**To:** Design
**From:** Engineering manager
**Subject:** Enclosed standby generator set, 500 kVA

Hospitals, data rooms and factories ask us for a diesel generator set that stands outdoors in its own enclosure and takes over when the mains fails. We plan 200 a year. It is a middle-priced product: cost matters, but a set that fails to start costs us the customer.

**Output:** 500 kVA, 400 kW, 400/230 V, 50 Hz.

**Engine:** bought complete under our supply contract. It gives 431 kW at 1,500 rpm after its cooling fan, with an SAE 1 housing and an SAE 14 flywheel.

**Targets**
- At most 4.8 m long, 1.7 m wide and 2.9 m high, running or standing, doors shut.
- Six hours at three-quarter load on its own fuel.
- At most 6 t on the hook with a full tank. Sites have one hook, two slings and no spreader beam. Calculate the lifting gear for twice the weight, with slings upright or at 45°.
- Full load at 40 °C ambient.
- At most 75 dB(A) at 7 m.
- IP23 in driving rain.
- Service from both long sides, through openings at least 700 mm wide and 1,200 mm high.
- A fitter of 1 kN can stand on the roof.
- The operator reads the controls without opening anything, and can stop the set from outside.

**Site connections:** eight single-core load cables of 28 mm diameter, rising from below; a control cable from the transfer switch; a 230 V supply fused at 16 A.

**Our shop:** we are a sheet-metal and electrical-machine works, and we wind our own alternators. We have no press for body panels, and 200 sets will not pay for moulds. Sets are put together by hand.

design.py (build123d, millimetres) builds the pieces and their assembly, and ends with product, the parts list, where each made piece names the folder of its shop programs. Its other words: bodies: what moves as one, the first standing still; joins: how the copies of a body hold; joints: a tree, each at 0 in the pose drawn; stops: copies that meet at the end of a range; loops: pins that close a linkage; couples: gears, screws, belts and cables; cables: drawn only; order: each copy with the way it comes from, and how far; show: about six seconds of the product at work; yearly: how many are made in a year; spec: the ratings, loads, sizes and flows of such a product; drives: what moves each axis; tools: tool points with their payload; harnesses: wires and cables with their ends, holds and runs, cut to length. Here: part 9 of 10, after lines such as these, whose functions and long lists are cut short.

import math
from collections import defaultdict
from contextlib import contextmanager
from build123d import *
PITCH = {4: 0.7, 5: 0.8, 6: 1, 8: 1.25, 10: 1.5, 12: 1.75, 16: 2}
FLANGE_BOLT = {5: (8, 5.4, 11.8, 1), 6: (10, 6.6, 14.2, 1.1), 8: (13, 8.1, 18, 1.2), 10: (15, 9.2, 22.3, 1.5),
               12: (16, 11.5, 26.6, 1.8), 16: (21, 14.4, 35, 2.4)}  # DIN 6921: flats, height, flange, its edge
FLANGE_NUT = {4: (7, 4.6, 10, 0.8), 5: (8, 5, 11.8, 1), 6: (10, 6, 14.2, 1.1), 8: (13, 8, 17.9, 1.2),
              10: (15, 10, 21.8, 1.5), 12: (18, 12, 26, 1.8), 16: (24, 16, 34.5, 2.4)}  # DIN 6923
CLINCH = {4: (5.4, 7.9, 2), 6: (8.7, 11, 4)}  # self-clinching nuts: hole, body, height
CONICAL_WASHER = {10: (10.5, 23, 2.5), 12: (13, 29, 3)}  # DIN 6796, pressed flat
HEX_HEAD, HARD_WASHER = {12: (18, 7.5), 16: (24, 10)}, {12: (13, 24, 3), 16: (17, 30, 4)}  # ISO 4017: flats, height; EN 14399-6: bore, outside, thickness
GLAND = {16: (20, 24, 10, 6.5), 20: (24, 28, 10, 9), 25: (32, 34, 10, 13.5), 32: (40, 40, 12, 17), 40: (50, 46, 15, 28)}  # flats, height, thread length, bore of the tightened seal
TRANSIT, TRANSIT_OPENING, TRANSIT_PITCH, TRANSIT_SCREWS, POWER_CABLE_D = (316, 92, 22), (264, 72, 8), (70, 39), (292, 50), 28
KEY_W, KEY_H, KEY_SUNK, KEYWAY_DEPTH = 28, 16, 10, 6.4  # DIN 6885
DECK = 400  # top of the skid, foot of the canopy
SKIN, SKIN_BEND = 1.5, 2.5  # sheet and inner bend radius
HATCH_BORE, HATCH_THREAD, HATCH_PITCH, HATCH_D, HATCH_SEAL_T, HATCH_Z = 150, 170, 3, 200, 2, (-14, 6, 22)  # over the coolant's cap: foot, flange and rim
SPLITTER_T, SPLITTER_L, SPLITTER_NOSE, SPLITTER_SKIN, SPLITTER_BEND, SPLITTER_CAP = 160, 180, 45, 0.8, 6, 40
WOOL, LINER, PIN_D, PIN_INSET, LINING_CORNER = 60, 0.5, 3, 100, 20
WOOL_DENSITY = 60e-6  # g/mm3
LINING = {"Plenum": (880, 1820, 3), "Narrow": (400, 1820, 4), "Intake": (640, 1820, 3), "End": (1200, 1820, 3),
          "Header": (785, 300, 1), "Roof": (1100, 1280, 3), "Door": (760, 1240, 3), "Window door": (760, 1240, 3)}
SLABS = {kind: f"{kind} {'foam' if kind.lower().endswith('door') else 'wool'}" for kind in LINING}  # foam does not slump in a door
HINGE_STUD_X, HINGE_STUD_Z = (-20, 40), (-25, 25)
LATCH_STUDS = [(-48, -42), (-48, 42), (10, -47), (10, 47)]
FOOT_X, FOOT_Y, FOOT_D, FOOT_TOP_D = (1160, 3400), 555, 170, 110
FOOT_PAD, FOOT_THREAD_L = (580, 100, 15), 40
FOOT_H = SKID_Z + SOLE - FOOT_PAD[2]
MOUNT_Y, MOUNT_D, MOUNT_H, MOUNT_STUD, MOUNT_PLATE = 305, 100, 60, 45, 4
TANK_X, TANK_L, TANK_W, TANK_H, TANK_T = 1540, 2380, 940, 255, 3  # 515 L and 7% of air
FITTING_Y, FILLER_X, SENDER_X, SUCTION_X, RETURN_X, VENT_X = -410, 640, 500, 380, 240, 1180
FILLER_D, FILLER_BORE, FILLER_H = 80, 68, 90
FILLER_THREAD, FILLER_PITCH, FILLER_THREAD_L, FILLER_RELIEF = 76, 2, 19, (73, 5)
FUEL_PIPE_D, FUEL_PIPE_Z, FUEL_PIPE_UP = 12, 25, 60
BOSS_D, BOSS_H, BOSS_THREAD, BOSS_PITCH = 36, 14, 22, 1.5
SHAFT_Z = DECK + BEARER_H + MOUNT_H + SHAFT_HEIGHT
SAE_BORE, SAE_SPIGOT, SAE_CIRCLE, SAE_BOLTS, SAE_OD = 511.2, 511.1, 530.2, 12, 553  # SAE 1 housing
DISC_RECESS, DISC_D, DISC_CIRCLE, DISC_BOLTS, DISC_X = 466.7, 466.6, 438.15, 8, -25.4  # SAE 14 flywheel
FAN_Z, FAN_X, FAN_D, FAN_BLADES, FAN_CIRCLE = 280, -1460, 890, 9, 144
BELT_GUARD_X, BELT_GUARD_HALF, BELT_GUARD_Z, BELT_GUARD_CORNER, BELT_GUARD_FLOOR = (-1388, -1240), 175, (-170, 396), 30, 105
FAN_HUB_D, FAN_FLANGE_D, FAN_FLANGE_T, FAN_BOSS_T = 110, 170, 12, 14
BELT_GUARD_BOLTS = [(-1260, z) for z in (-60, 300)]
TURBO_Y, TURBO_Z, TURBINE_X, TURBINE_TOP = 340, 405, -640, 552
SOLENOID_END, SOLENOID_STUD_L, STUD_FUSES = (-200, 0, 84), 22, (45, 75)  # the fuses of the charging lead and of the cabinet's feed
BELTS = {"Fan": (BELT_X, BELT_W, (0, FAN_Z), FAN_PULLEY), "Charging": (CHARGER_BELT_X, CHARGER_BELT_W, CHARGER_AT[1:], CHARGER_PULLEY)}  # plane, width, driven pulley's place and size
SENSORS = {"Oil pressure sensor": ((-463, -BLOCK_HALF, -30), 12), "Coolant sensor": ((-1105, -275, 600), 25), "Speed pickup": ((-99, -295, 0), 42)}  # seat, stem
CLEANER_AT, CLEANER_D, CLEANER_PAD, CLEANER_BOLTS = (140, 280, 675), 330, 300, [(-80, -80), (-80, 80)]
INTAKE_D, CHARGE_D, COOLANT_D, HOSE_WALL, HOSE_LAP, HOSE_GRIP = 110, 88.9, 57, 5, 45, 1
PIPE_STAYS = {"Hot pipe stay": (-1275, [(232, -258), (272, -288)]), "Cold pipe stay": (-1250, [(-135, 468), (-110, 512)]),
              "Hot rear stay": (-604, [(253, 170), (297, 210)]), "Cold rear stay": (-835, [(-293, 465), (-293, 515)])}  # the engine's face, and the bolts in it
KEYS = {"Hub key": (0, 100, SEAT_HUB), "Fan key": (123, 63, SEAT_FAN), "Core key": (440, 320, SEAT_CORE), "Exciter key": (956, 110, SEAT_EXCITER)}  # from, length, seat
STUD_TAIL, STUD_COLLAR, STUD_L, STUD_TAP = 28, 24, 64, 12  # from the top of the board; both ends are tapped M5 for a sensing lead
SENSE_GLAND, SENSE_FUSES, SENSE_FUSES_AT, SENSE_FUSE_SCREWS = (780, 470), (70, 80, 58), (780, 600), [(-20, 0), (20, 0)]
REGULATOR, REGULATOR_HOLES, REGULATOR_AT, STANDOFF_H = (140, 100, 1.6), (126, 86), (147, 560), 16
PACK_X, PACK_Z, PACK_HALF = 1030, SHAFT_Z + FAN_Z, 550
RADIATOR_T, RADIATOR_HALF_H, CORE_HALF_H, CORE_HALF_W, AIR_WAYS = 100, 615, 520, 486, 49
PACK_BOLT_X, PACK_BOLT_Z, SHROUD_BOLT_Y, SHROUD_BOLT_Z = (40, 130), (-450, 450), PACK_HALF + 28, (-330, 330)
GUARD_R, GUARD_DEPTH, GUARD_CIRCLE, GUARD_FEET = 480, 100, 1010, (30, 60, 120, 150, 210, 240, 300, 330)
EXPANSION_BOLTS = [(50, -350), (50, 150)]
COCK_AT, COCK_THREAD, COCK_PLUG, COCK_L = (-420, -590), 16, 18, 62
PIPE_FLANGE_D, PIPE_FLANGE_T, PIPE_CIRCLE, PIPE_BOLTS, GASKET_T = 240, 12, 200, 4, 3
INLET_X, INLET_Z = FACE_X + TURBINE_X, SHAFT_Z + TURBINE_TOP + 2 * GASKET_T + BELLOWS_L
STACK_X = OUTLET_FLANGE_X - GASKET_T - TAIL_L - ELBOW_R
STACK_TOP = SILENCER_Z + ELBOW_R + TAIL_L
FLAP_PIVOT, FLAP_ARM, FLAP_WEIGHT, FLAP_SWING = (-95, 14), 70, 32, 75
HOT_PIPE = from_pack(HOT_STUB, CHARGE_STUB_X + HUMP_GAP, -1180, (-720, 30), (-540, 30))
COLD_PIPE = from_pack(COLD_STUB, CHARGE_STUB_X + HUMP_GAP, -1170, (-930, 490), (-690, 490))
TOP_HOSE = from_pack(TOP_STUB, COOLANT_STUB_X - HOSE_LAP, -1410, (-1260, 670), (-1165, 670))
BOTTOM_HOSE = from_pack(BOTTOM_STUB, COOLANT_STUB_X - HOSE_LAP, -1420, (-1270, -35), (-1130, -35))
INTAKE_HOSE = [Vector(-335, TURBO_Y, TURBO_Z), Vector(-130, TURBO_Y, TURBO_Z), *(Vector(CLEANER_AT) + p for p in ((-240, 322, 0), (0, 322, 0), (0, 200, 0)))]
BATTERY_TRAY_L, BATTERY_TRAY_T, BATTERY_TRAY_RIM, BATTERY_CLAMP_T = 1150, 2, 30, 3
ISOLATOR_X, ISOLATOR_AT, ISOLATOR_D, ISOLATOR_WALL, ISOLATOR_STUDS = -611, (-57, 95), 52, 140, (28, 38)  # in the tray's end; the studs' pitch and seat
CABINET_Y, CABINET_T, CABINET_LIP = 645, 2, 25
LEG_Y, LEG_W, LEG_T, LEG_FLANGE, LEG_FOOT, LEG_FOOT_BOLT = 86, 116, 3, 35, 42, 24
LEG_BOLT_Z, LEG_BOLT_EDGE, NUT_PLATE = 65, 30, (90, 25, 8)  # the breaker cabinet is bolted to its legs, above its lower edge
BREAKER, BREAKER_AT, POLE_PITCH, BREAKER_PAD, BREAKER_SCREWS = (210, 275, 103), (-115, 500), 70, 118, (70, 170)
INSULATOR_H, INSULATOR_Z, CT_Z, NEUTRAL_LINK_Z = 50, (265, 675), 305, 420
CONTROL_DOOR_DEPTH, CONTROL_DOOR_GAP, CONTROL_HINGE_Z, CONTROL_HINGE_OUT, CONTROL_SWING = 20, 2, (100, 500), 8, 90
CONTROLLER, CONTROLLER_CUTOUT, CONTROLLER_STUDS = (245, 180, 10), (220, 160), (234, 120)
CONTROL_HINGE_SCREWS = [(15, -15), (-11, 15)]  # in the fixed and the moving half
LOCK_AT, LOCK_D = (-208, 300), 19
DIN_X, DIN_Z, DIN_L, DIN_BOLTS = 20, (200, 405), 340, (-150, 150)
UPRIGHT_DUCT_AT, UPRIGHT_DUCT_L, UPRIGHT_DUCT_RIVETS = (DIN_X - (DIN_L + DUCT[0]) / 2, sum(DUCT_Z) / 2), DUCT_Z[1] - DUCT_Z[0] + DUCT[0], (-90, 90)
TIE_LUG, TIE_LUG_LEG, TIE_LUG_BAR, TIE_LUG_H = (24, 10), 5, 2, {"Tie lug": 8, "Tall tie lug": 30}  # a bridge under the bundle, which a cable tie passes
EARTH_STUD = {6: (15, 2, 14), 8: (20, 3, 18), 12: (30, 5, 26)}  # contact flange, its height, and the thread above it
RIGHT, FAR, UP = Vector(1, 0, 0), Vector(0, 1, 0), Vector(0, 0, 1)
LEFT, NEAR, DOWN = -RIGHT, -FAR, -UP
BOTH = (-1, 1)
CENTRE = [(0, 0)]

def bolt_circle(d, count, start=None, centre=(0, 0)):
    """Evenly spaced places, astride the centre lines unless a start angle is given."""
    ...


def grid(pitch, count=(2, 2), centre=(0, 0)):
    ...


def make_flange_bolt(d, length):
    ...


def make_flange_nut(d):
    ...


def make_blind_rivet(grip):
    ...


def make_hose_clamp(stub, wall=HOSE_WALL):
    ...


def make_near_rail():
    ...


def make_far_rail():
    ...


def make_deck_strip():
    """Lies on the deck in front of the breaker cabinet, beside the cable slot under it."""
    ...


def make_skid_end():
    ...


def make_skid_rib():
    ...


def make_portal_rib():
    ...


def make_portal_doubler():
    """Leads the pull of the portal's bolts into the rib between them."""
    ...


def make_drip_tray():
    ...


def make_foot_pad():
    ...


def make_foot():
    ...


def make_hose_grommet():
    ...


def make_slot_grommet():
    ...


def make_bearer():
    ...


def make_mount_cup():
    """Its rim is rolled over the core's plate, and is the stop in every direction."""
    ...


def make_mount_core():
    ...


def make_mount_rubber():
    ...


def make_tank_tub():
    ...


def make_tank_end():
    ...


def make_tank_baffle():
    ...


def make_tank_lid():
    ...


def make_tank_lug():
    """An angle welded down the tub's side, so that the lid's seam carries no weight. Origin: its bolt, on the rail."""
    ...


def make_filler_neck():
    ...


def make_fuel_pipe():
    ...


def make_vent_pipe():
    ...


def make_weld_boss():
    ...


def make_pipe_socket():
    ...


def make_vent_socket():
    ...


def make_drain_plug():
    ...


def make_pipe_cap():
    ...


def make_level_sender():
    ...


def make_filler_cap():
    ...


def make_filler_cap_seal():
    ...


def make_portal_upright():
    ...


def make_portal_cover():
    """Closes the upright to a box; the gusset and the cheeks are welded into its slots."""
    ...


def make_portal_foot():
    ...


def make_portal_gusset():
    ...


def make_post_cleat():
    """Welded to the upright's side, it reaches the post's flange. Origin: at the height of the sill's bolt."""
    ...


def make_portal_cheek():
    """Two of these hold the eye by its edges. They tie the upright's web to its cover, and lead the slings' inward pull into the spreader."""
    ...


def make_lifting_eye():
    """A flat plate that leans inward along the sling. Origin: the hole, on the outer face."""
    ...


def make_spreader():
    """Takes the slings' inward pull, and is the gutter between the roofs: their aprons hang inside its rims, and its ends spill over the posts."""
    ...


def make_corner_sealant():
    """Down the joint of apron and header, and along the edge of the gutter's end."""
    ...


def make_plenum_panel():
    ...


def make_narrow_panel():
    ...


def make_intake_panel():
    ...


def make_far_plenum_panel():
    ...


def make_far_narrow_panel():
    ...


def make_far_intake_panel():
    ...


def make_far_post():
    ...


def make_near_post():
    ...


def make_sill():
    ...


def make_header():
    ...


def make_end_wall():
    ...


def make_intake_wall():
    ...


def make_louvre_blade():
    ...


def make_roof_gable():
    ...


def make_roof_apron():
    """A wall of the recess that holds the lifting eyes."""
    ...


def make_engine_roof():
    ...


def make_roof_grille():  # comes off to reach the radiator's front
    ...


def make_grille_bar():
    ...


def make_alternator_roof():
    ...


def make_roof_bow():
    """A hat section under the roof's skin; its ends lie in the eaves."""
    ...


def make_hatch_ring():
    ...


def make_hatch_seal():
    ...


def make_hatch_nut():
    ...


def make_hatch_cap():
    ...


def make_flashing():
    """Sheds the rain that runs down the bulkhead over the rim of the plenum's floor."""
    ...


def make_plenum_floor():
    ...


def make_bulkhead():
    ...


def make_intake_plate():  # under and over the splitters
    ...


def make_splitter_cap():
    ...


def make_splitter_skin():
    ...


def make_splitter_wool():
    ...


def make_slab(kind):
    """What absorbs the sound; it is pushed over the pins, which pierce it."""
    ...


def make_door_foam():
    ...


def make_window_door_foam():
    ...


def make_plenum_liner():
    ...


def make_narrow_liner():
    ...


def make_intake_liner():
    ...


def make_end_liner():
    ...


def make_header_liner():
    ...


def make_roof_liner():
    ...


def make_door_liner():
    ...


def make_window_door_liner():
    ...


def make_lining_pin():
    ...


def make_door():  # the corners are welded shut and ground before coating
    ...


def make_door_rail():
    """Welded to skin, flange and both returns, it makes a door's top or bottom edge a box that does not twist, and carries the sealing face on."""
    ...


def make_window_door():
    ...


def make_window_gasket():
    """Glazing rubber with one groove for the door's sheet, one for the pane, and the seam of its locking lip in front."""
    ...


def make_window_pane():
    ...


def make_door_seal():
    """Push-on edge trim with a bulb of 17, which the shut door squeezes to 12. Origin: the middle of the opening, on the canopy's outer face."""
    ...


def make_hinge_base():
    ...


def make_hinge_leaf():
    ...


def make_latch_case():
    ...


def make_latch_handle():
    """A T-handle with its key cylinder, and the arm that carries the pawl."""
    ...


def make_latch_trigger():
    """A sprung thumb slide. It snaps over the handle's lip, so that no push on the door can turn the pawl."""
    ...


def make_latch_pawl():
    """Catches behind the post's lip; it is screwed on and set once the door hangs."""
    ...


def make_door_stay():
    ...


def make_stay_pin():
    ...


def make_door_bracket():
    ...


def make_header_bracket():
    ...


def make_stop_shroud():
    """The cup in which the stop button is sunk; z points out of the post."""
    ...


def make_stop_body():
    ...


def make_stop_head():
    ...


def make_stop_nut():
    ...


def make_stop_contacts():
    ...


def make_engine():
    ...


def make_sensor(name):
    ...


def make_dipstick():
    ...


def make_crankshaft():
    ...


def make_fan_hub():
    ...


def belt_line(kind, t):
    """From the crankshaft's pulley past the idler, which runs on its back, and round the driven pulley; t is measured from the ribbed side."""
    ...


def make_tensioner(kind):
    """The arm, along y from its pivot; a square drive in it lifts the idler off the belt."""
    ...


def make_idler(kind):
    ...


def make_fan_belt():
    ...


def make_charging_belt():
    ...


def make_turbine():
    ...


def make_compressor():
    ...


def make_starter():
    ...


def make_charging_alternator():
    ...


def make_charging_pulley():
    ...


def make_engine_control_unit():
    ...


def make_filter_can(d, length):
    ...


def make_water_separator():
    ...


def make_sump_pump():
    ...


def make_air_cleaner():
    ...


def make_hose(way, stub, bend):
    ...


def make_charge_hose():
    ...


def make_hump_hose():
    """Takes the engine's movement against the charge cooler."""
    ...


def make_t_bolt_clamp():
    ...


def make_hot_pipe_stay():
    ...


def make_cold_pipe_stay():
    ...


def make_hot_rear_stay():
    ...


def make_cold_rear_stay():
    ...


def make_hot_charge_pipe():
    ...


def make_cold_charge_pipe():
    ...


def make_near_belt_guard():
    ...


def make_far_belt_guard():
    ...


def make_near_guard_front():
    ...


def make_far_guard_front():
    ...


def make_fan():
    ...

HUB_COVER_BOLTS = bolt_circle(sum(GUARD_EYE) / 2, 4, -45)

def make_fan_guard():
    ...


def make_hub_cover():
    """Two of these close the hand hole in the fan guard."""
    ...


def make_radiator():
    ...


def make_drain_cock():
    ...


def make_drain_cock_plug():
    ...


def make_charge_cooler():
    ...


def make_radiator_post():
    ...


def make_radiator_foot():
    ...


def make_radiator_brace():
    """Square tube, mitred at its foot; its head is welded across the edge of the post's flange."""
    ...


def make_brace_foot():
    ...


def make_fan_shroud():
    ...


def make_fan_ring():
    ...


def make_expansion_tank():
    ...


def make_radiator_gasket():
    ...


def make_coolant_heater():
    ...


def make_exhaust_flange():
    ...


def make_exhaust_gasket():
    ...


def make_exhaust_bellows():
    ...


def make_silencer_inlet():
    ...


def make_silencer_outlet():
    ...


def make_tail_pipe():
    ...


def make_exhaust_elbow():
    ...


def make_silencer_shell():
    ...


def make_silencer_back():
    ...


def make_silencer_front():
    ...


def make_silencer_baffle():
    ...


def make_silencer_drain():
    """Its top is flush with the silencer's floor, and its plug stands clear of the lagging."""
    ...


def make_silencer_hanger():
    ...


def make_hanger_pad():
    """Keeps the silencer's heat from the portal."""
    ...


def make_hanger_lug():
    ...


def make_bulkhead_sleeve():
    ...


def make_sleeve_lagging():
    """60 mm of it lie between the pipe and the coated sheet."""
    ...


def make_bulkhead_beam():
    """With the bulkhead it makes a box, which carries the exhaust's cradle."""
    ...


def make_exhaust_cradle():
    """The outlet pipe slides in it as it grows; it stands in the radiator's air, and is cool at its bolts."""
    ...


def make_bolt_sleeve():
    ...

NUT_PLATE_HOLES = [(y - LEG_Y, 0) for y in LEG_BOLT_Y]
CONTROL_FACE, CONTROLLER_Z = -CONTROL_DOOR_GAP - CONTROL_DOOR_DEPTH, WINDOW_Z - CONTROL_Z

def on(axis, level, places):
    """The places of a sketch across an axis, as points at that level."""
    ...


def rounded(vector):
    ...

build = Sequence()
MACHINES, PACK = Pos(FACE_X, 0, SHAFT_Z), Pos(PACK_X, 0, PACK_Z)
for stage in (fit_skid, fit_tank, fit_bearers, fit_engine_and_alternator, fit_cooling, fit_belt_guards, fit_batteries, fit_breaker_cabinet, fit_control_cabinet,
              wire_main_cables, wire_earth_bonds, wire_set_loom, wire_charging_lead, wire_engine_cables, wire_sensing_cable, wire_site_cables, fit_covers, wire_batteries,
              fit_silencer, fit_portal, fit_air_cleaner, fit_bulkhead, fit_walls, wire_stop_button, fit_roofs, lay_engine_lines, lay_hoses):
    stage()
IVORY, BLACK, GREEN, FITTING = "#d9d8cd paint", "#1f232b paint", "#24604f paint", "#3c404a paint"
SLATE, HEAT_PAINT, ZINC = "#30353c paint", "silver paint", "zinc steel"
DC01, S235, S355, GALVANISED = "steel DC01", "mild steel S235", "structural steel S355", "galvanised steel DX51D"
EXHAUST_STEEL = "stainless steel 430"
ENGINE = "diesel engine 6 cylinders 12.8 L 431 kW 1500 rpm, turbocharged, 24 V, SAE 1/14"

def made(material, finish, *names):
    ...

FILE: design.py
def bought(name, material, finish, grams, threads=None):
    return {"bought": name, "material": material, "finish": finish, "grams": round(grams, 1), **({"threads": threads} if threads else {})}


def tapped(d, axis, places, start, end, pitch=None, male=False):
    return [{"male": male, "d": d, "pitch": pitch or PITCH[d], "from": rounded(a), "to": rounded(b)} for a, b in zip(on(axis, start, places), on(axis, end, places))]


def threaded(d, axis, places, start, end, pitch=None):
    return tapped(d, axis, places, start, end, pitch, True)


def flange_bolt(d, length):
    flats, height, flange, edge = FLANGE_BOLT[d]
    grams = 7.85e-3 * (0.87 * flats ** 2 * height + 0.79 * (d * d * length + flange ** 2 * edge))
    return bought(f"serrated hex flange bolt M{d} x {length}, class 8.8, zinc plated, DIN 6921", "steel, class 8.8", ZINC, grams, threaded(d, "Z", CENTRE, -2 * PITCH[d], -length))


def coupling_bolt(d, length):
    flats, height = HEX_HEAD[d]
    grams = 7.85e-3 * (0.87 * flats ** 2 * height + 0.79 * d * d * length)
    return bought(f"hex bolt M{d} x {length}, class 10.9, unplated, with locking patch, ISO 4017", "steel, class 10.9", "blackened steel", grams, threaded(d, "Z", CENTRE, -2 * PITCH[d], -length))


def flange_nut(d):
    flats, height, _, _ = FLANGE_NUT[d]
    return bought(f"serrated flange nut M{d}, class 8, zinc plated" + ", DIN 6923" * (d > 4), "steel, class 8", ZINC, 5.8e-3 * flats ** 2 * height, tapped(d, "Z", CENTRE, 0, height))


def heat_resisting(name):
    return {"bought": f"{name}, heat-resisting stainless steel 1.4980, 650 C, unplated", "material": "stainless steel", "finish": "stainless steel"}


def pack_threads(x):
    return [thread for s in BOTH for thread in tapped(10, "Y", [(x, z) for z in PACK_BOLT_Z], s * PACK_HALF, s * (PACK_HALF - 20))]


def sizes_in_use(kind):
    return sorted(tuple(map(int, name.rpartition(" M")[2].split("x"))) for name in build.places if name.startswith(kind + " M"))


MOUNT, HINGE, LATCH = "captive anti-vibration engine mount 120 x 60, 6 kN, 1500 N/mm, studs M16", "canopy door hinge 105 x 80, die-cast, four studs M6", "flush canopy latch 135 x 130, sprung T-handle and trigger, with key lock"
STOP, RAIN_CAP = "emergency stop button 22 mm, 40 mm head, twist release, 2 NC", "exhaust rain cap 140, counterweighted, with clamp"
MAIN_BREAKER, CABINET_HINGE, CABINET_LOCK = "moulded-case breaker 3-pole 800 A 50 kA, 24 V shunt trip with cut-off contact", "cabinet stop hinge 14 x 63, 90 degrees", "quarter-turn cabinet lock 19, cam 40"
FILLER_CAP, DRAIN_COCK = "fuel filler cap M76 x 2 with seal", "brass drain cock, plug valve M16 x 1.5, hose tail 12, quarter turn"
ISOLATOR = "battery isolator switch 24 V 300 A, 1500 A cranking, lockable, studs M10"
HATCH = "weatherproof filler hatch, bore 150, with screw cap, seal and back nut"
PIECES = {
    # skid, tank and portal
    **made(S235, BLACK, "Near rail", "Far rail", "Skid end", "Skid rib", "Portal rib", "Foot pad", "Drip tray", "Tank tub", "Tank end", "Tank lid", "Tank lug",
           "Filler neck", "Vent pipe", "Weld boss", "Pipe socket", "Vent socket", "Bearer"),
    **made(S235, "steel", "Tank baffle", "Fuel pipe"),  # bare, in the fuel
    **made(S235, IVORY, "Portal gusset", "Spreader", "Hanger lug", "Post cleat", "Deck strip"),
    **made(S355, IVORY, "Portal upright", "Portal cover", "Portal foot", "Portal cheek", "Lifting eye"),
    **made(S355, BLACK, "Portal doubler"),
    "Foot": bought(f"conical machine foot {FOOT_D} x {FOOT_H}, bonded insert M16, 70 Shore A, 20 kN", "rubber NR", "#57535a rubber", 2900, tapped(16, "Z", CENTRE, FOOT_H, FOOT_H - FOOT_THREAD_L)),
    "Hose grommet": bought("grommet, bore 26, for a hole of 40 in plate 5", "rubber NBR", "black rubber", 14),
    "Slot grommet": bought("oblong grommet for a slot of 256 x 83 in plate 5", "rubber NBR", "black rubber", 22),
    "Mount cup": bought(MOUNT, ZINC, ZINC, 1100, threaded(16, "Z", CENTRE, 0, -MOUNT_STUD)),
    "Mount core": bought(MOUNT, ZINC, ZINC, 750, threaded(16, "Z", CENTRE, MOUNT_H, MOUNT_H + MOUNT_STUD)),
    "Mount rubber": bought(MOUNT, "rubber, 65 shore a", "black rubber", 380),
    "Drain plug": bought("screw plug M22 x 1.5 with sealing collar", "steel", ZINC, 70, threaded(BOSS_THREAD, "Z", CENTRE, 0, -12, BOSS_PITCH)),
    "Pipe cap": bought("compression stop end for tube 12, with clamp ring and nut", "steel", ZINC, 55),
    "Level sender": bought("fuel level sender 250 long, M22 x 1.5, 10 to 180 ohm", "stainless steel", "stainless steel", 300, threaded(BOSS_THREAD, "Z", CENTRE, 0, -12, BOSS_PITCH)),
    "Filler cap": bought(FILLER_CAP, "aluminium", "aluminium", 260, tapped(FILLER_THREAD, "Z", CENTRE, -20, 0, FILLER_PITCH)),
    "Filler cap seal": bought(FILLER_CAP, "rubber NBR", "black rubber", 6),
    # canopy
    **made(DC01, IVORY, "Plenum panel", "Narrow panel", "Intake panel", "Far plenum panel", "Far narrow panel", "Far intake panel", "Near post", "Far post", "Sill", "Header",
           "End wall", "Intake wall", "Louvre blade", "Engine roof", "Alternator roof", "Roof gable", "Roof apron", "Roof bow", "Plenum floor",
           "Bulkhead", "Bulkhead beam", "Bulkhead sleeve", "Flashing", "Intake plate", "Door", "Window door", "Door rail", "Door bracket", "Header bracket"),
    **made(GALVANISED, ZINC, "Splitter cap", "Splitter skin", *(f"{kind} liner" for kind in LINING)),
    **made(S235, IVORY, "Roof grille", "Grille bar"),
    **made(S235, ZINC, "Door stay"),
    **made("PA12", "black plastic", "Stop shroud"),
    **made("foam", "black foam", "Door foam", "Window door foam"),
    **{SLABS[kind]: bought(f"rock wool slab {w} x {h} x {WOOL}, 60 kg/m3, faced with glass tissue, cut for the {kind.lower()} lining", "rock wool felt", "black felt", w * h * WOOL * WOOL_DENSITY)
       for kind, (w, h, _) in LINING.items() if SLABS[kind].endswith("wool")},
    "Splitter wool": bought("rock wool block, 60 kg/m3, wrapped in glass tissue, cut for a splitter", "rock wool felt", "black felt", 3900),
    "Lining pin": {**bought("insulation hanger, split pin 3 x 75 on a base 50 x 50 for projection welding", S235, "steel", 15), "set": True},
    "Corner sealant": bought("bead of neutral silicone sealant, ivory", "silicone", "#d9d8cd rubber", 7),
    "Hatch ring": bought(HATCH, "aluminium", "aluminium", 520, [*threaded(HATCH_THREAD, "Z", CENTRE, 0, HATCH_Z[0], HATCH_PITCH), *threaded(HATCH_THREAD, "Z", CENTRE, *HATCH_Z[1:], HATCH_PITCH)]),
    "Hatch seal": bought(HATCH, "rubber EPDM", "black rubber", 20),
    "Hatch nut": bought(HATCH, "aluminium", "aluminium", 150, tapped(HATCH_THREAD, "Z", CENTRE, -SKIN, -SKIN - 10, HATCH_PITCH)),
    "Hatch cap": bought(HATCH, "aluminium", "aluminium", 430, tapped(HATCH_THREAD, "Z", CENTRE, -12, 0, HATCH_PITCH)),
    **{name: {**bought("steel blind rivet 4 x 8, dome, zinc steel, grip 2 to 4.5", "mild steel", ZINC, 1.3), "set": True} for name in ("Blind rivet", "Skin rivet", "Riser rivet")},
    "Door seal": bought("push-on door seal, edge clip with sponge bulb, 4.5 m", "rubber EPDM", "black rubber", 750),
    "Window gasket": bought("glazing rubber strip, clip-on, for sheet 1.5 and glass 4, 1.15 m", "rubber EPDM", "black rubber", 350),
    "Window pane": bought("toughened glass 337 x 282 x 4", "glass", "clear", 890),
    "Hinge base": bought(HINGE, "zinc", FITTING, 190, threaded(6, "Y", [(HINGE_STUD_X[0], z) for z in HINGE_STUD_Z], 0, 14)),
    "Hinge leaf": bought(HINGE, "zinc", FITTING, 310, threaded(6, "Y", [(HINGE_STUD_X[1], z) for z in HINGE_STUD_Z], 0, 14)),
    "Latch case": bought(LATCH, "zinc", FITTING, 520, threaded(5, "Y", LATCH_STUDS, 0, 12)),
    "Latch handle": bought(LATCH, "zinc", FITTING, 180),
    "Latch pawl": bought(LATCH, "steel", ZINC, 60),
    "Latch trigger": bought(LATCH, "zinc", FITTING, 14),
    "Stay pin": bought("hexagon shoulder screw 10 x 4, M6", "steel, class 8.8", ZINC, 13, threaded(6, "Z", CENTRE, 0, -12)),
    "Stop body": bought(STOP, "pa6", "black plastic", 14, threaded(22, "Z", CENTRE, -13, -0.5, 1.5)),
    "Stop head": bought(STOP, "pa6", "red plastic", 14),
    "Stop nut": bought(STOP, "pa6", "grey plastic", 4, tapped(22, "Z", CENTRE, -8, -2, 1.5)),
    "Stop contacts": bought(STOP, "pa6", "grey plastic", 28),
    # engine: 1,295 kg in all
    "Engine": bought(ENGINE, "cast iron", GREEN, 1_005_000, [*tapped(10, "X", bolt_circle(SAE_CIRCLE, SAE_BOLTS), 0, -22), *tapped(10, "Z", CLEANER_BOLTS, CLEANER_PAD, CLEANER_PAD - 20),
                                                             *(t for face, bolts in PIPE_STAYS.values() for t in tapped(10, "X", bolts, face, face + 22)),
                                                             *(t for s in BOTH for t in tapped(8, "Y", BELT_GUARD_BOLTS, s * BELT_GUARD_HALF, s * (BELT_GUARD_HALF - 18)))]),
    "Crankshaft": bought(ENGINE, "steel", "blackened steel", 195_000, tapped(12, "X", bolt_circle(DISC_CIRCLE, DISC_BOLTS), DISC_X, DISC_X - 26)),
    "Fan hub": bought(ENGINE, "cast iron", "blackened steel", 12_000),
    **{f"{kind} tensioner": bought(ENGINE, "aluminium", "aluminium", 250) for kind in BELTS},
    **{f"{kind} idler": bought(ENGINE, "steel", "blackened steel", 400) for kind in BELTS},
    "Turbine": bought(ENGINE, "cast iron", "cast iron", 42_000, tapped(12, "Z", bolt_circle(PIPE_CIRCLE, PIPE_BOLTS, centre=(TURBINE_X, TURBO_Y)), TURBINE_TOP, TURBINE_TOP - 18)),
    "Compressor": bought(ENGINE, "aluminium", "aluminium", 8000),
    "Starter": bought(ENGINE, "steel", GREEN, 14_000, threaded(10, "X", [SOLENOID_END[1:]], SOLENOID_END[0], SOLENOID_END[0] - SOLENOID_STUD_L)),
    "Charging alternator": bought(ENGINE, "aluminium", "aluminium", 6700),
    "Charging pulley": bought(ENGINE, "steel", "blackened steel", 800),
    "Engine control unit": bought(ENGINE, "aluminium", "aluminium", 2500),
    "Oil filter": bought(ENGINE, "steel", "white paint", 1800),
    "Fuel filter": bought(ENGINE, "steel", "white paint", 1300),
    "Water separator": bought(ENGINE, "steel", "white paint", 1400),
    "Dipstick": bought(ENGINE, "PA6", "yellow plastic", 60),
    **{name: bought(ENGINE, "brass", "brass", 80) for name in SENSORS},
    "Sump pump": bought(ENGINE, "brass", GREEN, 2000),
    "Fan belt": bought(f"ribbed belt 8PK {5 * round(belt_line('Fan', 0).length / 5)}", "rubber EPDM", "black rubber", 200),
    "Charging belt": bought(f"ribbed belt 5PK {5 * round(belt_line('Charging', 0).length / 5)}", "rubber EPDM", "black rubber", 100),
    "Air cleaner": bought("dry air cleaner 330 x 480 with bracket", "PP", "black plastic", 11_000),
    "Intake hose": bought("moulded air intake hose 110", "rubber EPDM", "black rubber", 1500),
    # cooling
    **made(S235, BLACK, "Radiator post", "Radiator foot", "Radiator brace", "Brace foot"),
    **made(DC01, BLACK, "Fan shroud", "Fan ring", "Hub cover", "Near belt guard", "Far belt guard", "Near guard front", "Far guard front"),
    **made("aluminium 5052-H32", "aluminium", *PIPE_STAYS),
    **made("aluminium 6063-T6", "aluminium", "Hot charge pipe", "Cold charge pipe"),

    "Fan": bought("pusher fan wheel 890, nine blades, 11 kW at 1350 rpm, steel boss", "PA6-GF30 with steel inserts", "black plastic", 8000, tapped(8, "X", bolt_circle(FAN_CIRCLE, 6), 0, -FAN_BOSS_T)),
    "Fan guard": bought("wire guard 960 x 100 for a fan wheel, slots 6", "steel", BLACK, 8000, tapped(6, "X", HUB_COVER_BOLTS, GUARD_DEPTH, GUARD_DEPTH - 6)),
    "Radiator": bought("brazed aluminium radiator 1100 x 1230 x 100, 160 kW", "aluminium", BLACK, 66_000,
                       [*pack_threads(PACK_BOLT_X[0]), *tapped(8, "Z", EXPANSION_BOLTS, RADIATOR_HALF_H, RADIATOR_HALF_H - 16), *tapped(COCK_THREAD, "X", [COCK_AT], RADIATOR_T, RADIATOR_T - 10, 1.5)]),
    "Drain cock": bought(DRAIN_COCK, "brass", "brass", 110, threaded(COCK_THREAD, "Z", CENTRE, 0, -10, 1.5)),
    "Drain cock plug": bought(DRAIN_COCK, "brass", "brass", 80),
    "Charge cooler": bought("brazed aluminium charge air cooler 1100 x 1040 x 110, core 60 deep, 85 kW", "aluminium", "aluminium", 37_000, pack_threads(PACK_BOLT_X[1])),
    "Expansion tank": bought("translucent coolant expansion tank 10 L with long neck and pressure cap 1 bar", "PP", "white plastic", 2100),
    "Radiator gasket": bought("self-adhesive foam strip 50 x 17", "foam", "black foam", 450),
    "Coolant heater": bought("coolant heater 230 V 1500 W with thermostat and thermal fuse", "aluminium", "aluminium", 1200),
    "Top hose": bought("moulded radiator top hose 57", "rubber EPDM", "black rubber", 520),
    "Bottom hose": bought("moulded radiator bottom hose 57", "rubber EPDM", "black rubber", 630),
    "Charge hose": bought("silicone charge air hose 89 x 100", "silicone", "#27408f rubber", 170),
    "Hump hose": bought("silicone charge air hump hose 89 x 140", "silicone", "#27408f rubber", 260),
    "Charge hose clamp": bought("T-bolt hose clip 95 to 103, band 19", "stainless steel", "stainless steel", 110),
    **{f"{kind} hose clamp": bought(f"worm-drive hose clip {stub + 2 * HOSE_WALL:.0f}", "stainless steel", "stainless steel", 45) for kind, stub in (("Intake", INTAKE_D), ("Coolant", COOLANT_D))},
    # exhaust
    **made(EXHAUST_STEEL, HEAT_PAINT, "Silencer shell", "Silencer front", "Silencer back", "Silencer inlet", "Silencer outlet", "Silencer drain"),
    **made(EXHAUST_STEEL, "stainless steel", "Silencer baffle"),
    **made(S235, HEAT_PAINT, "Silencer hanger", "Exhaust flange", "Tail pipe", "Heat guard", "Heat guard bracket"),
    "Silencer plug": bought("screw plug M22 x 1.5 with sealing collar, stainless, unplated", "stainless steel 304", "stainless steel", 70, threaded(BOSS_THREAD, "Z", CENTRE, 0, -12, BOSS_PITCH)),
    **made("mica sheet", "grey", "Exhaust gasket", "Hanger pad"),
    **made("stainless steel 304", "stainless steel", "Exhaust cradle"),
    **{f"Exhaust bolt M{d}x{length}": {**flange_bolt(d, length), **heat_resisting(f"hex flange bolt M{d} x {length}, DIN 6921")} for d, length in sizes_in_use("Exhaust bolt")},
    "Exhaust nut M12": {**flange_nut(12), **heat_resisting("all-metal locking flange nut M12, DIN 6927")},
    "Bolt sleeve": {**heat_resisting("expansion sleeve 24 x 13 x 20"), "grams": 50},
    "Sleeve lagging": bought("silica fibre lagging tape 80 wide, 1000 C, wound to 260", "glass fabric", "light grey fabric", 500),
    "Exhaust elbow": bought("weld elbow 139.7 x 3, 90 degrees, R 190", S235, HEAT_PAINT, 3000),
    "Exhaust bellows": bought("flanged exhaust bellows DN125 x 250", "stainless steel 304", "stainless steel", 7200),
    "Lagging band": {**bought("worm-drive band clip 430", "stainless steel", "stainless steel", 150), "flexible": True},
    "Silencer lagging": bought("lagging jacket 25 thick, glass cloth on rock wool", "glass fabric", "light grey fabric", 5000),
    "Pipe lagging": bought("lagging half shell 140 x 215, 25 thick, glass cloth on rock wool", "rock wool felt", "light grey fabric", 250),
    "Pipe lagging band": {**bought("worm-drive band clip 190", "stainless steel", "stainless steel", 70), "flexible": True},
    "Rain cap collar": bought(RAIN_CAP, "steel", ZINC, 600),
    "Rain flap": bought(RAIN_CAP, "steel", ZINC, 700),
    # alternator
    **made(S235, SLATE, "Frame shell", "Frame ring", "Core bar", "Alternator foot", "Foot gusset", "Frame lug", "Box rail", "Box saddle", "Air baffle", "Bearing cap"),
    **made(DC01, SLATE, "Diode cover", "Outlet screen", "Inlet screen", "Terminal box", "Box end", "Regulator end", "Box bridge", "Box lid", "Board bracket"),
    **made("cast iron", SLATE, "Adaptor", "Rear shield"),
    **made("electrical steel M400-50A", "steel", "Stator core", "Armature core"),
    **made("electrical steel M800-65A", "#8a3b2e paint", "Rotor core", "Exciter field core"),
    **made("copper winding", "copper", "Stator winding", "Field coil", "Exciter coil", "Armature winding"),
    **made("insulation winding", "#c9b27a plastic", "Armature band", "Pole wrap", "Exciter pole wrap"),
    **made("aramid paper", "#c9b27a plastic", "Pole collar"),
    **made(S355, "steel", "Support bar"),
    **made("steel C45", "steel", "Shaft", "Drive hub"),
    **made("spring steel", "blackened steel", "Coupling disc"),
    **made("steel C45", "blackened steel", "Disc shim"),
    **{f"Coupling bolt M{d}x{length}": coupling_bolt(d, length) for d, length in sizes_in_use("Coupling bolt")},
    **{f"Hard washer M{d}": bought(f"plain chamfered washer M{d}, hardened to 300 HV, unplated, EN 14399-6", "steel C45", "blackened steel", 6.2e-3 * (outside ** 2 - bore ** 2) * t)
       for d, (bore, outside, t) in HARD_WASHER.items()},
    **made("aluminium A356", "aluminium", "Rotor fan"),
    **made("aluminium 6061-T6", "aluminium", "Rectifier disc"),
    **made("GPO-3 laminate", "red plastic", "Terminal board", "Coil wedge"),
    **made("copper ETP", "copper", "Damper bar", "Damper plate"),
    **made("FR4", "green", "Regulator board"),
    **{name: bought(f"parallel key DIN 6885 A {KEY_W} x {KEY_H} x {length}", "steel C45", "steel", 3.3 * length) for name, (_, length, _) in KEYS.items()},
    "Bearing inner ring": {"bought": "BEARING 6315"},
    "Bearing outer ring": {"bought": "BEARING 6315"},
    "Bearing O-ring": {"bought": "ORING 160x3"},
    "Wave washer": bought("bearing preload wave washer for a bore of 160", "spring steel", "blackened steel", 30),
    "Bearing circlip": {**bought("external circlip DIN 471 75 x 2.5", "spring steel", "blackened steel", 25), "flexible": True},
    "Diode module": bought("rotating rectifier module, three diodes 1200 V 100 A, with terminal screws M4 and M5", "epoxy", "black plastic", 80),
    "Varistor module": bought("rotating varistor module 550 V, with terminal screws M5", "epoxy", "blue plastic", 80),
    "Terminal stud": bought("brass terminal stud M12 with hexagon collar, ends tapped M5", "brass", "brass", 160,
                            [*threaded(12, "Z", CENTRE, STUD_COLLAR, STUD_L), *threaded(12, "Z", CENTRE, 0, -STUD_TAIL),
                             *tapped(5, "Z", CENTRE, STUD_L, STUD_L - STUD_TAP), *tapped(5, "Z", CENTRE, -STUD_TAIL, STUD_TAP - STUD_TAIL)]),
    "Lead grommet": bought("oblong grommet for a slot of 150 x 60 in sheet 2, 180 C", "silicone rubber", "black rubber", 12),
    "Sensing fuses": bought("fuse holder 10x38, three poles and neutral, with fuses gG 2 A 500 V", "PA6-GF30 V0", "light grey plastic", 260, tapped(4, "Z", SENSE_FUSE_SCREWS, 0, 8)),
    "Standoff": bought("hexagon standoff M4 x 16, tapped through", "brass", "brass", 4, tapped(4, "Z", CENTRE, 0, STANDOFF_H)),
    # electrics
    **made(DC01, BLACK, "Battery tray", "Battery end clamp", "Battery middle clamp", "Long trough", "Cross trough"),
    **made(DC01, IVORY, "Breaker cabinet", "Breaker cabinet top", "Breaker cabinet bottom", "Breaker cover", "Breaker leg",
           "Control cabinet", "Control cabinet top", "Control cabinet bottom", "Control door", "Control leg"),
    **made(GALVANISED, ZINC, "Breaker plate", "Control plate", "Riser trough"),
    **made("aluminium 5052-H32", "aluminium", "Gland plate"),
    **made("copper ETP", "tin", "Line bar", "Load bar", "Neutral bar", "Earth bar"),
    "Battery": bought("lead-acid starter battery 12 V 180 Ah, 513 x 223 x 223", "PP", "dark grey plastic", 44_000),
    **{f"{pole} {part}": bought(f"battery post clamp, {pole.lower()}, 70 mm2, with cover", *rest)
       for pole, colour in (("Plus", "red"), ("Minus", "black")) for part, *rest in (("clamp", "brass", "brass", 130), ("cover", "PVC", f"{colour} plastic", 25))},
    "Battery isolator": bought(ISOLATOR, "PA6-GF30 V0", "black plastic", 260, threaded(ISOLATOR_D, "Z", CENTRE, 0, -30, 1.5)),
    "Battery isolator knob": bought(ISOLATOR, "PA6-GF30 V0", "red plastic", 35),
    "Battery isolator nut": bought(ISOLATOR, "PA6-GF30 V0", "black plastic", 12, tapped(ISOLATOR_D, "Z", CENTRE, -BATTERY_TRAY_T, -BATTERY_TRAY_T - 8, 1.5)),
    "Stud fuse": bought("cube fuses 100 A and 30 A 58 V on their stud bar, with captive nut M10", "PA6-GF30 V0 and copper", "red plastic", 120, tapped(10, "X", CENTRE, 0, -12)),
    "Breaker": bought(MAIN_BREAKER, "BMC", "dark grey plastic", 9400, tapped(10, "Z", grid((POLE_PITCH, 2 * BREAKER_PAD), (3, 2)), INSULATOR_H, INSULATOR_H - 20)),
    "Breaker toggle": bought(MAIN_BREAKER, "BMC", "black plastic", 100),
    "Bar insulator": bought("busbar insulator 50 high M10", "BMC with brass inserts", "red plastic", 154.7, tapped(10, "Z", CENTRE, 50, 32.5) + tapped(10, "Z", CENTRE, 0, 17.5)),
    "Current transformer": bought("current transformer 800/5, window 41 x 11, with bar clamp", "PC V0 with iron and copper", "black plastic", 420),
    "Cable lug": bought("tubular cable lug 240 mm2 M12", "copper", "tin", 190),
    "Lead lug": bought("tubular cable lug 150 mm2 M12", "copper", "tin", 120),
    **{name: bought(f"weld-on cable tie mount 24 x 10 x {height}", S235, "steel", 3.5 + 0.8 * height) for name, height in TIE_LUG_H.items()},
    **{f"Earth stud M{d}": bought(f"weld-on earth stud M{d} x {length}, copper-plated, with a contact flange of {flange} and a cap that keeps the paint off", S235, "copper",
                                  6.2e-3 * (flange ** 2 * height + d * d * length), threaded(d, "Z", CENTRE, height, height + length)) for d, (flange, height, length) in EARTH_STUD.items()},
    "Cable transit": bought("split cable gland frame, eight inserts for 28, strain relief, IP54", "PA6-GF30 V0 with brass inserts", "black plastic", 520, tapped(6, "Z", grid(TRANSIT_SCREWS), 0, 14)),
    "Controller": bought("generator set controller 24 V 10 W, 245 x 180", "PC-ABS V0", "#59627a plastic", 800, threaded(4, "Z", grid(CONTROLLER_STUDS), 0, -10)),
    "Cabinet hinge pin": bought(CABINET_HINGE, "zinc", FITTING, 60),
    "Cabinet hinge sleeve": bought(CABINET_HINGE, "zinc", FITTING, 40, tapped(4, "X", CONTROL_HINGE_SCREWS[1:], -CONTROL_HINGE_OUT, 0)),
    "Cabinet lock": bought(CABINET_LOCK, "zinc", "chrome", 30, threaded(LOCK_D, "Z", CENTRE, 0, -16, 1)),
    "Cabinet lock nut": bought(CABINET_LOCK, "steel", ZINC, 8, tapped(LOCK_D, "Z", CENTRE, -SKIN, -SKIN - 5, 1)),
    "Cabinet lock plug": bought(CABINET_LOCK, "zinc", "chrome", 25, tapped(4, "Z", CENTRE, CONTROL_FACE - CABINET_T, CONTROL_FACE - CABINET_T + 8)),
    "Cabinet lock cam": bought(CABINET_LOCK, "steel", ZINC, 20),
    "DIN rail": bought("DIN rail 35 x 7.5, slotted, 340 long", "steel", ZINC, 110),
    "Wire duct": bought(f"slotted wire duct 40 x 60, {DIN_L} long", "PVC", "grey plastic", 65),
    "Upright duct": bought(f"slotted wire duct 40 x 60, {UPRIGHT_DUCT_L} long", "PVC", "grey plastic", 50),
    "Duct cover": bought(f"snap-on cover for a wire duct 40, {DIN_L} long", "PVC", "grey plastic", 38),
    "Upright duct cover": bought(f"snap-on cover for a wire duct 40, {UPRIGHT_DUCT_L} long", "PVC", "grey plastic", 30),
    "Battery charger": bought("rail battery charger 230 V to 24 V 5 A 120 W", "aluminium", "aluminium", 600),
    "Miniature breaker": bought("modular miniature breaker, one pole, 16 A, curve C, for 230 V and 24 V DC", "PA6-GF30 V0", "light grey plastic", 67.3),
    "Control breaker": bought("modular miniature breaker, one pole, 6 A, curve C, for 230 V and 24 V DC", "PA6-GF30 V0", "light grey plastic", 67.3),
    "Relay": bought("plug-in changeover relay 24 V 16 A on a rail socket", "PA6-GF30 V0", "blue plastic", 90),
    "Nut plate": bought("nut plate 90 x 25 x 8, two M8 at 60", "steel", ZINC, 135, tapped(8, "Z", NUT_PLATE_HOLES, 0, NUT_PLATE[2])),
    "Rail terminal": bought("rail terminal strip, eighteen poles, up to 6 mm2, 32 A, with plug-in bridges", "PA6-GF30 V0", "light grey plastic", 156),
    "Shorting terminal": bought("rail terminal block for current transformers, six poles, with shorting links and star bridge", "PA6-GF30 V0", "orange plastic", 70),
    "Mains isolator": bought("rail switch disconnector 2-pole 40 A 230 V", "PA6-GF30 V0", "light grey plastic", 130),
    "End stop": bought("rail end clamp", "PA6-GF30 V0", "grey plastic", 12),
    # fasteners
    **{f"Flange bolt M{d}x{length}": flange_bolt(d, length) for d, length in sizes_in_use("Flange bolt")},
    **{f"Flange nut M{d}": flange_nut(d) for d, in sizes_in_use("Flange nut")},
    **{f"Cap screw M{d}x{length}": {"bought": f"ISO4762 M{d}x{length}"} for d, length in sizes_in_use("Cap screw")},
    **{f"Pan screw M{d}x{length}": {"bought": f"ISO7045 M{d}x{length}", "finish": "blackened steel"} for d, length in sizes_in_use("Pan screw")},
    **{f"Gland M{d}": bought(f"cable gland M{d} x 1.5, nylon, IP68", "pa6", "black plastic", d * d / 20, threaded(d, "Z", CENTRE, 0, -GLAND[d][2], 1.5)) for d in GLAND},
    **{f"Gland nut M{d}": bought(f"gland locknut M{d} x 1.5, nylon", "pa6", "black plastic", d / 4, tapped(d, "Z", CENTRE, 0, 6, 1.5)) for d in GLAND},
    **{f"Conical washer M{d}": bought(f"conical spring washer DIN 6796 M{d}", "spring steel", ZINC, d ** 3 / 145) for d in CONICAL_WASHER},
    **{f"Clinch nut M{d}": {"bought": f"CLINCH M{d}"} for d in CLINCH},
}


def flow(medium, bar, bore, frame, inlet, outlet, **valves):
    return {"of": medium, "bar": bar, "bore": bore, "in": rounded(frame.position + inlet), "out": rounded(frame.position + outlet), **valves}


FLOWS = [
    flow("diesel fuel", 0, 8, Pos(TANK_X, FITTING_Y, DECK), (FILLER_X, 0, FILLER_H - 10), (SUCTION_X, 0, FUEL_PIPE_UP - 5)),
    flow("water", 1, 45, MACHINES, TOP_HOSE[-1], BOTTOM_HOSE[-1]),
    flow("water", 1, 6, PACK * Pos(RADIATOR_T, *COCK_AT), LEFT * 5, RIGHT * (COCK_L - 3), open={"drain cock": 90}, shut={"drain cock": 0}),
    flow("air", 2.5, 75, MACHINES, HOT_PIPE[-1], COLD_PIPE[-1]),
    flow("exhaust", 0.05, 110, Pos(0, TURBO_Y, 0), (INLET_X, 0, SHAFT_Z + TURBINE_TOP), (STACK_X, 0, STACK_TOP - 10), open={"rain flap": FLAP_SWING}),
]


def copies(name, piece):
    return [place * piece for place in build.places[name]]


if __name__ == "__main__":
    assembly = Compound(children=[
        *copies("Near rail", make_near_rail()),  # Near rail
        *copies("Far rail", make_far_rail()),  # Far rail
        *copies("Skid end", make_skid_end()),  # Skid end
        *copies("Skid rib", make_skid_rib()),  # Skid rib
        *copies("Portal rib", make_portal_rib()),  # Portal rib
        *copies("Portal doubler", make_portal_doubler()),  # Portal doubler
        *copies("Foot pad", make_foot_pad()),  # Foot pad
        *copies("Drip tray", make_drip_tray()),  # Drip tray
        *copies("Tank tub", make_tank_tub()),  # Tank tub
        *copies("Tank end", make_tank_end()),  # Tank end
        *copies("Tank baffle", make_tank_baffle()),  # Tank baffle
        *copies("Tank lid", make_tank_lid()),  # Tank lid
        *copies("Tank lug", make_tank_lug()),  # Tank lug
        *copies("Filler neck", make_filler_neck()),  # Filler neck
        *copies("Fuel pipe", make_fuel_pipe()),  # Fuel pipe
        *copies("Vent pipe", make_vent_pipe()),  # Vent pipe
        *copies("Weld boss", make_weld_boss()),  # Weld boss
        *copies("Pipe socket", make_pipe_socket()),  # Pipe socket
        *copies("Vent socket", make_vent_socket()),  # Vent socket
        *copies("Bearer", make_bearer()),  # Bearer
        *copies("Portal upright", make_portal_upright()),  # Portal upright
        *copies("Portal cover", make_portal_cover()),  # Portal cover
        *copies("Portal gusset", make_portal_gusset()),  # Portal gusset
        *copies("Post cleat", make_post_cleat()),  # Post cleat
        *copies("Spreader", make_spreader()),  # Spreader
        *copies("Portal foot", make_portal_foot()),  # Portal foot
        *copies("Lifting eye", make_lifting_eye()),  # Lifting eye
        *copies("Portal cheek", make_portal_cheek()),  # Portal cheek
        *copies("Hanger lug", make_hanger_lug()),  # Hanger lug
        *copies("Corner sealant", make_corner_sealant()),  # Corner sealant
        *copies("Foot", make_foot()),  # Foot
        *copies("Hose grommet", make_hose_grommet()),  # Hose grommet
        *copies("Slot grommet", make_slot_grommet()),  # Slot grommet
        *copies("Deck strip", make_deck_strip()),  # Deck strip
        *copies("Mount cup", make_mount_cup()),  # Mount cup
        *copies("Mount core", make_mount_core()),  # Mount core
        *copies("Mount rubber", make_mount_rubber()),  # Mount rubber
        *copies("Drain plug", make_drain_plug()),  # Drain plug
        *copies("Pipe cap", make_pipe_cap()),  # Pipe cap
        *copies("Level sender", make_level_sender()),  # Level sender
        *copies("Filler cap", make_filler_cap()),  # Filler cap
        *copies("Filler cap seal", make_filler_cap_seal()),  # Filler cap seal
        *copies("Plenum panel", make_plenum_panel()),  # Plenum panel
        *copies("Narrow panel", make_narrow_panel()),  # Narrow panel
        *copies("Intake panel", make_intake_panel()),  # Intake panel
        *copies("Far plenum panel", make_far_plenum_panel()),  # Far plenum panel
        *copies("Far narrow panel", make_far_narrow_panel()),  # Far narrow panel
        *copies("Far intake panel", make_far_intake_panel()),  # Far intake panel
        *copies("Near post", make_near_post()),  # Near post
        *copies("Far post", make_far_post()),  # Far post
        *copies("Sill", make_sill()),  # Sill
        *copies("Header", make_header()),  # Header
        *copies("End wall", make_end_wall()),  # End wall
        *copies("Intake wall", make_intake_wall()),  # Intake wall
        *copies("Louvre blade", make_louvre_blade()),  # Louvre blade
        *copies("Engine roof", make_engine_roof()),  # Engine roof
        *copies("Alternator roof", make_alternator_roof()),  # Alternator roof
        *copies("Roof gable", make_roof_gable()),  # Roof gable
        *copies("Roof apron", make_roof_apron()),  # Roof apron
        *copies("Roof grille", make_roof_grille()),  # Roof grille
        *copies("Grille bar", make_grille_bar()),  # Grille bar
        *copies("Roof bow", make_roof_bow()),  # Roof bow
        *copies("Hatch ring", make_hatch_ring()),  # Hatch ring
        *copies("Hatch seal", make_hatch_seal()),  # Hatch seal
        *copies("Hatch nut", make_hatch_nut()),  # Hatch nut
        *copies("Hatch cap", make_hatch_cap()),  # Hatch cap
        *copies("Plenum floor", make_plenum_floor()),  # Plenum floor
        *copies("Bulkhead", make_bulkhead()),  # Bulkhead
        *copies("Bulkhead beam", make_bulkhead_beam()),  # Bulkhead beam
        *copies("Bulkhead sleeve", make_bulkhead_sleeve()),  # Bulkhead sleeve
        *copies("Flashing", make_flashing()),  # Flashing
        *copies("Intake plate", make_intake_plate()),  # Intake plate
        *copies("Door", make_door()),  # Door
        *copies("Window door", make_window_door()),  # Window door
        *copies("Door rail", make_door_rail()),  # Door rail
        *copies("Door bracket", make_door_bracket()),  # Door bracket
        *copies("Header bracket", make_header_bracket()),  # Header bracket
        *copies("Splitter cap", make_splitter_cap()),  # Splitter cap
        *copies("Splitter skin", make_splitter_skin()),  # Splitter skin
        *copies("Plenum liner", make_plenum_liner()),  # Plenum liner
        *copies("Narrow liner", make_narrow_liner()),  # Narrow liner
        *copies("Intake liner", make_intake_liner()),  # Intake liner
        *copies("End liner", make_end_liner()),  # End liner
        *copies("Header liner", make_header_liner()),  # Header liner
        *copies("Roof liner", make_roof_liner()),  # Roof liner
        *copies("Door liner", make_door_liner()),  # Door liner
        *copies("Window door liner", make_window_door_liner()),  # Window door liner
        *copies("Door stay", make_door_stay()),  # Door stay
        *copies("Stop shroud", make_stop_shroud()),  # Stop shroud
        *copies("Door foam", make_door_foam()),  # Door foam
        *copies("Window door foam", make_window_door_foam()),  # Window door foam
        *copies("Plenum wool", make_slab("Plenum")),  # Plenum wool
        *copies("Narrow wool", make_slab("Narrow")),  # Narrow wool
        *copies("Intake wool", make_slab("Intake")),  # Intake wool
        *copies("End wool", make_slab("End")),  # End wool
        *copies("Header wool", make_slab("Header")),  # Header wool
        *copies("Roof wool", make_slab("Roof")),  # Roof wool
        *copies("Splitter wool", make_splitter_wool()),  # Splitter wool
        *copies("Lining pin", make_lining_pin()),  # Lining pin
        *copies("Blind rivet", make_blind_rivet(2 * SKIN)),  # Blind rivet
        *copies("Skin rivet", make_blind_rivet(SKIN + SPLITTER_SKIN)),  # Skin rivet
        *copies("Riser rivet", make_blind_rivet(SKIN + LEG_T)),  # Riser rivet
        *copies("Door seal", make_door_seal()),  # Door seal
        *copies("Window gasket", make_window_gasket()),  # Window gasket
        *copies("Window pane", make_window_pane()),  # Window pane
        *copies("Hinge base", make_hinge_base()),  # Hinge base
        *copies("Hinge leaf", make_hinge_leaf()),  # Hinge leaf
        *copies("Latch case", make_latch_case()),  # Latch case
        *copies("Latch handle", make_latch_handle()),  # Latch handle
        *copies("Latch pawl", make_latch_pawl()),  # Latch pawl
        *copies("Latch trigger", make_latch_trigger()),  # Latch trigger
        *copies("Stay pin", make_stay_pin()),  # Stay pin
        *copies("Stop body", make_stop_body()),  # Stop body
        *copies("Stop head", make_stop_head()),  # Stop head
        *copies("Stop nut", make_stop_nut()),  # Stop nut
        *copies("Stop contacts", make_stop_contacts()),  # Stop contacts
        *copies("Engine", make_engine()),  # Engine
        *copies("Crankshaft", make_crankshaft()),  # Crankshaft
        *copies("Fan hub", make_fan_hub()),  # Fan hub
        *copies("Turbine", make_turbine()),  # Turbine
        *copies("Compressor", make_compressor()),  # Compressor
        *copies("Starter", make_starter()),  # Starter
        *copies("Charging alternator", make_charging_alternator()),  # Charging alternator
        *copies("Charging pulley", make_charging_pulley()),  # Charging pulley
        *copies("Engine control unit", make_engine_control_unit()),  # Engine control unit
        *copies("Oil filter", make_filter_can(108, 260)),  # Oil filter
        *copies("Fuel filter", make_filter_can(100, 220)),  # Fuel filter
        *copies("Water separator", make_water_separator()),  # Water separator
        *copies("Dipstick", make_dipstick()),  # Dipstick
        *copies("Oil pressure sensor", make_sensor("Oil pressure sensor")),  # Oil pressure sensor
        *copies("Coolant sensor", make_sensor("Coolant sensor")),  # Coolant sensor
        *copies("Speed pickup", make_sensor("Speed pickup")),  # Speed pickup
        *copies("Sump pump", make_sump_pump()),  # Sump pump
        *copies("Fan belt", make_fan_belt()),  # Fan belt
        *copies("Charging belt", make_charging_belt()),  # Charging belt
        *copies("Fan tensioner", make_tensioner("Fan")),  # Fan tensioner
        *copies("Fan idler", make_idler("Fan")),  # Fan idler
        *copies("Charging tensioner", make_tensioner("Charging")),  # Charging tensioner
        *copies("Charging idler", make_idler("Charging")),  # Charging idler
        *copies("Air cleaner", make_air_cleaner()),  # Air cleaner
        *copies("Intake hose", make_hose(INTAKE_HOSE, INTAKE_D, 75)),  # Intake hose
        *copies("Radiator post", make_radiator_post()),  # Radiator post
        *copies("Radiator foot", make_radiator_foot()),  # Radiator foot
        *copies("Radiator brace", make_radiator_brace()),  # Radiator brace
        *copies("Brace foot", make_brace_foot()),  # Brace foot
        *copies("Fan shroud", make_fan_shroud()),  # Fan shroud
        *copies("Fan ring", make_fan_ring()),  # Fan ring
        *copies("Hub cover", make_hub_cover()),  # Hub cover
        *copies("Near belt guard", make_near_belt_guard()),  # Near belt guard
        *copies("Far belt guard", make_far_belt_guard()),  # Far belt guard
        *copies("Near guard front", make_near_guard_front()),  # Near guard front
        *copies("Far guard front", make_far_guard_front()),  # Far guard front
        *copies("Hot charge pipe", make_hot_charge_pipe()),  # Hot charge pipe
        *copies("Cold charge pipe", make_cold_charge_pipe()),  # Cold charge pipe
        *copies("Hot pipe stay", make_hot_pipe_stay()),  # Hot pipe stay
        *copies("Cold pipe stay", make_cold_pipe_stay()),  # Cold pipe stay
        *copies("Hot rear stay", make_hot_rear_stay()),  # Hot rear stay
        *copies("Cold rear stay", make_cold_rear_stay()),  # Cold rear stay
        *copies("Fan", make_fan()),  # Fan
        *copies("Fan guard", make_fan_guard()),  # Fan guard
        *copies("Radiator", make_radiator()),  # Radiator
        *copies("Drain cock", make_drain_cock()),  # Drain cock
        *copies("Drain cock plug", make_drain_cock_plug()),  # Drain cock plug
        *copies("Charge cooler", make_charge_cooler()),  # Charge cooler
        *copies("Expansion tank", make_expansion_tank()),  # Expansion tank
        *copies("Radiator gasket", make_radiator_gasket()),  # Radiator gasket
        *copies("Coolant heater", make_coolant_heater()),  # Coolant heater
        *copies("Top hose", make_hose(TOP_HOSE, COOLANT_D, 90)),  # Top hose
        *copies("Bottom hose", make_hose(BOTTOM_HOSE, COOLANT_D, 90)),  # Bottom hose
        *copies("Charge hose", make_charge_hose()),  # Charge hose

        *copies("Hump hose", make_hump_hose()),  # Hump hose
        *copies("Intake hose clamp", make_hose_clamp(INTAKE_D)),  # Intake hose clamp
        *copies("Charge hose clamp", make_t_bolt_clamp()),  # Charge hose clamp
        *copies("Coolant hose clamp", make_hose_clamp(COOLANT_D)),  # Coolant hose clamp
        *copies("Silencer shell", make_silencer_shell()),  # Silencer shell
        *copies("Silencer front", make_silencer_front()),  # Silencer front
        *copies("Silencer back", make_silencer_back()),  # Silencer back
        *copies("Silencer baffle", make_silencer_baffle()),  # Silencer baffle
        *copies("Silencer drain", make_silencer_drain()),  # Silencer drain
        *copies("Silencer plug", make_drain_plug()),  # Silencer plug
        *copies("Silencer inlet", make_silencer_inlet()),  # Silencer inlet
        *copies("Silencer outlet", make_silencer_outlet()),  # Silencer outlet
        *copies("Silencer hanger", make_silencer_hanger()),  # Silencer hanger
        *copies("Hanger pad", make_hanger_pad()),  # Hanger pad
        *copies("Exhaust cradle", make_exhaust_cradle()),  # Exhaust cradle
        *copies("Sleeve lagging", make_sleeve_lagging()),  # Sleeve lagging
        *copies("Bolt sleeve", make_bolt_sleeve()),  # Bolt sleeve
        *copies("Exhaust bolt M12x30", make_flange_bolt(12, 30)),  # Exhaust bolt M12x30
        *copies("Exhaust bolt M12x45", make_flange_bolt(12, 45)),  # Exhaust bolt M12x45
        *copies("Exhaust bolt M12x50", make_flange_bolt(12, 50)),  # Exhaust bolt M12x50
        *copies("Exhaust bolt M12x55", make_flange_bolt(12, 55)),  # Exhaust bolt M12x55
        *copies("Exhaust nut M12", make_flange_nut(12)),  # Exhaust nut M12
        *copies("Exhaust flange", make_exhaust_flange()),  # Exhaust flange
        *copies("Tail pipe", make_tail_pipe()),  # Tail pipe
        *copies("Exhaust gasket", make_exhaust_gasket()),  # Exhaust gasket
        *copies("Exhaust elbow", make_exhaust_elbow()),  # Exhaust elbow
        *copies("Exhaust bellows", make_exhaust_bellows()),  # Exhaust bellows
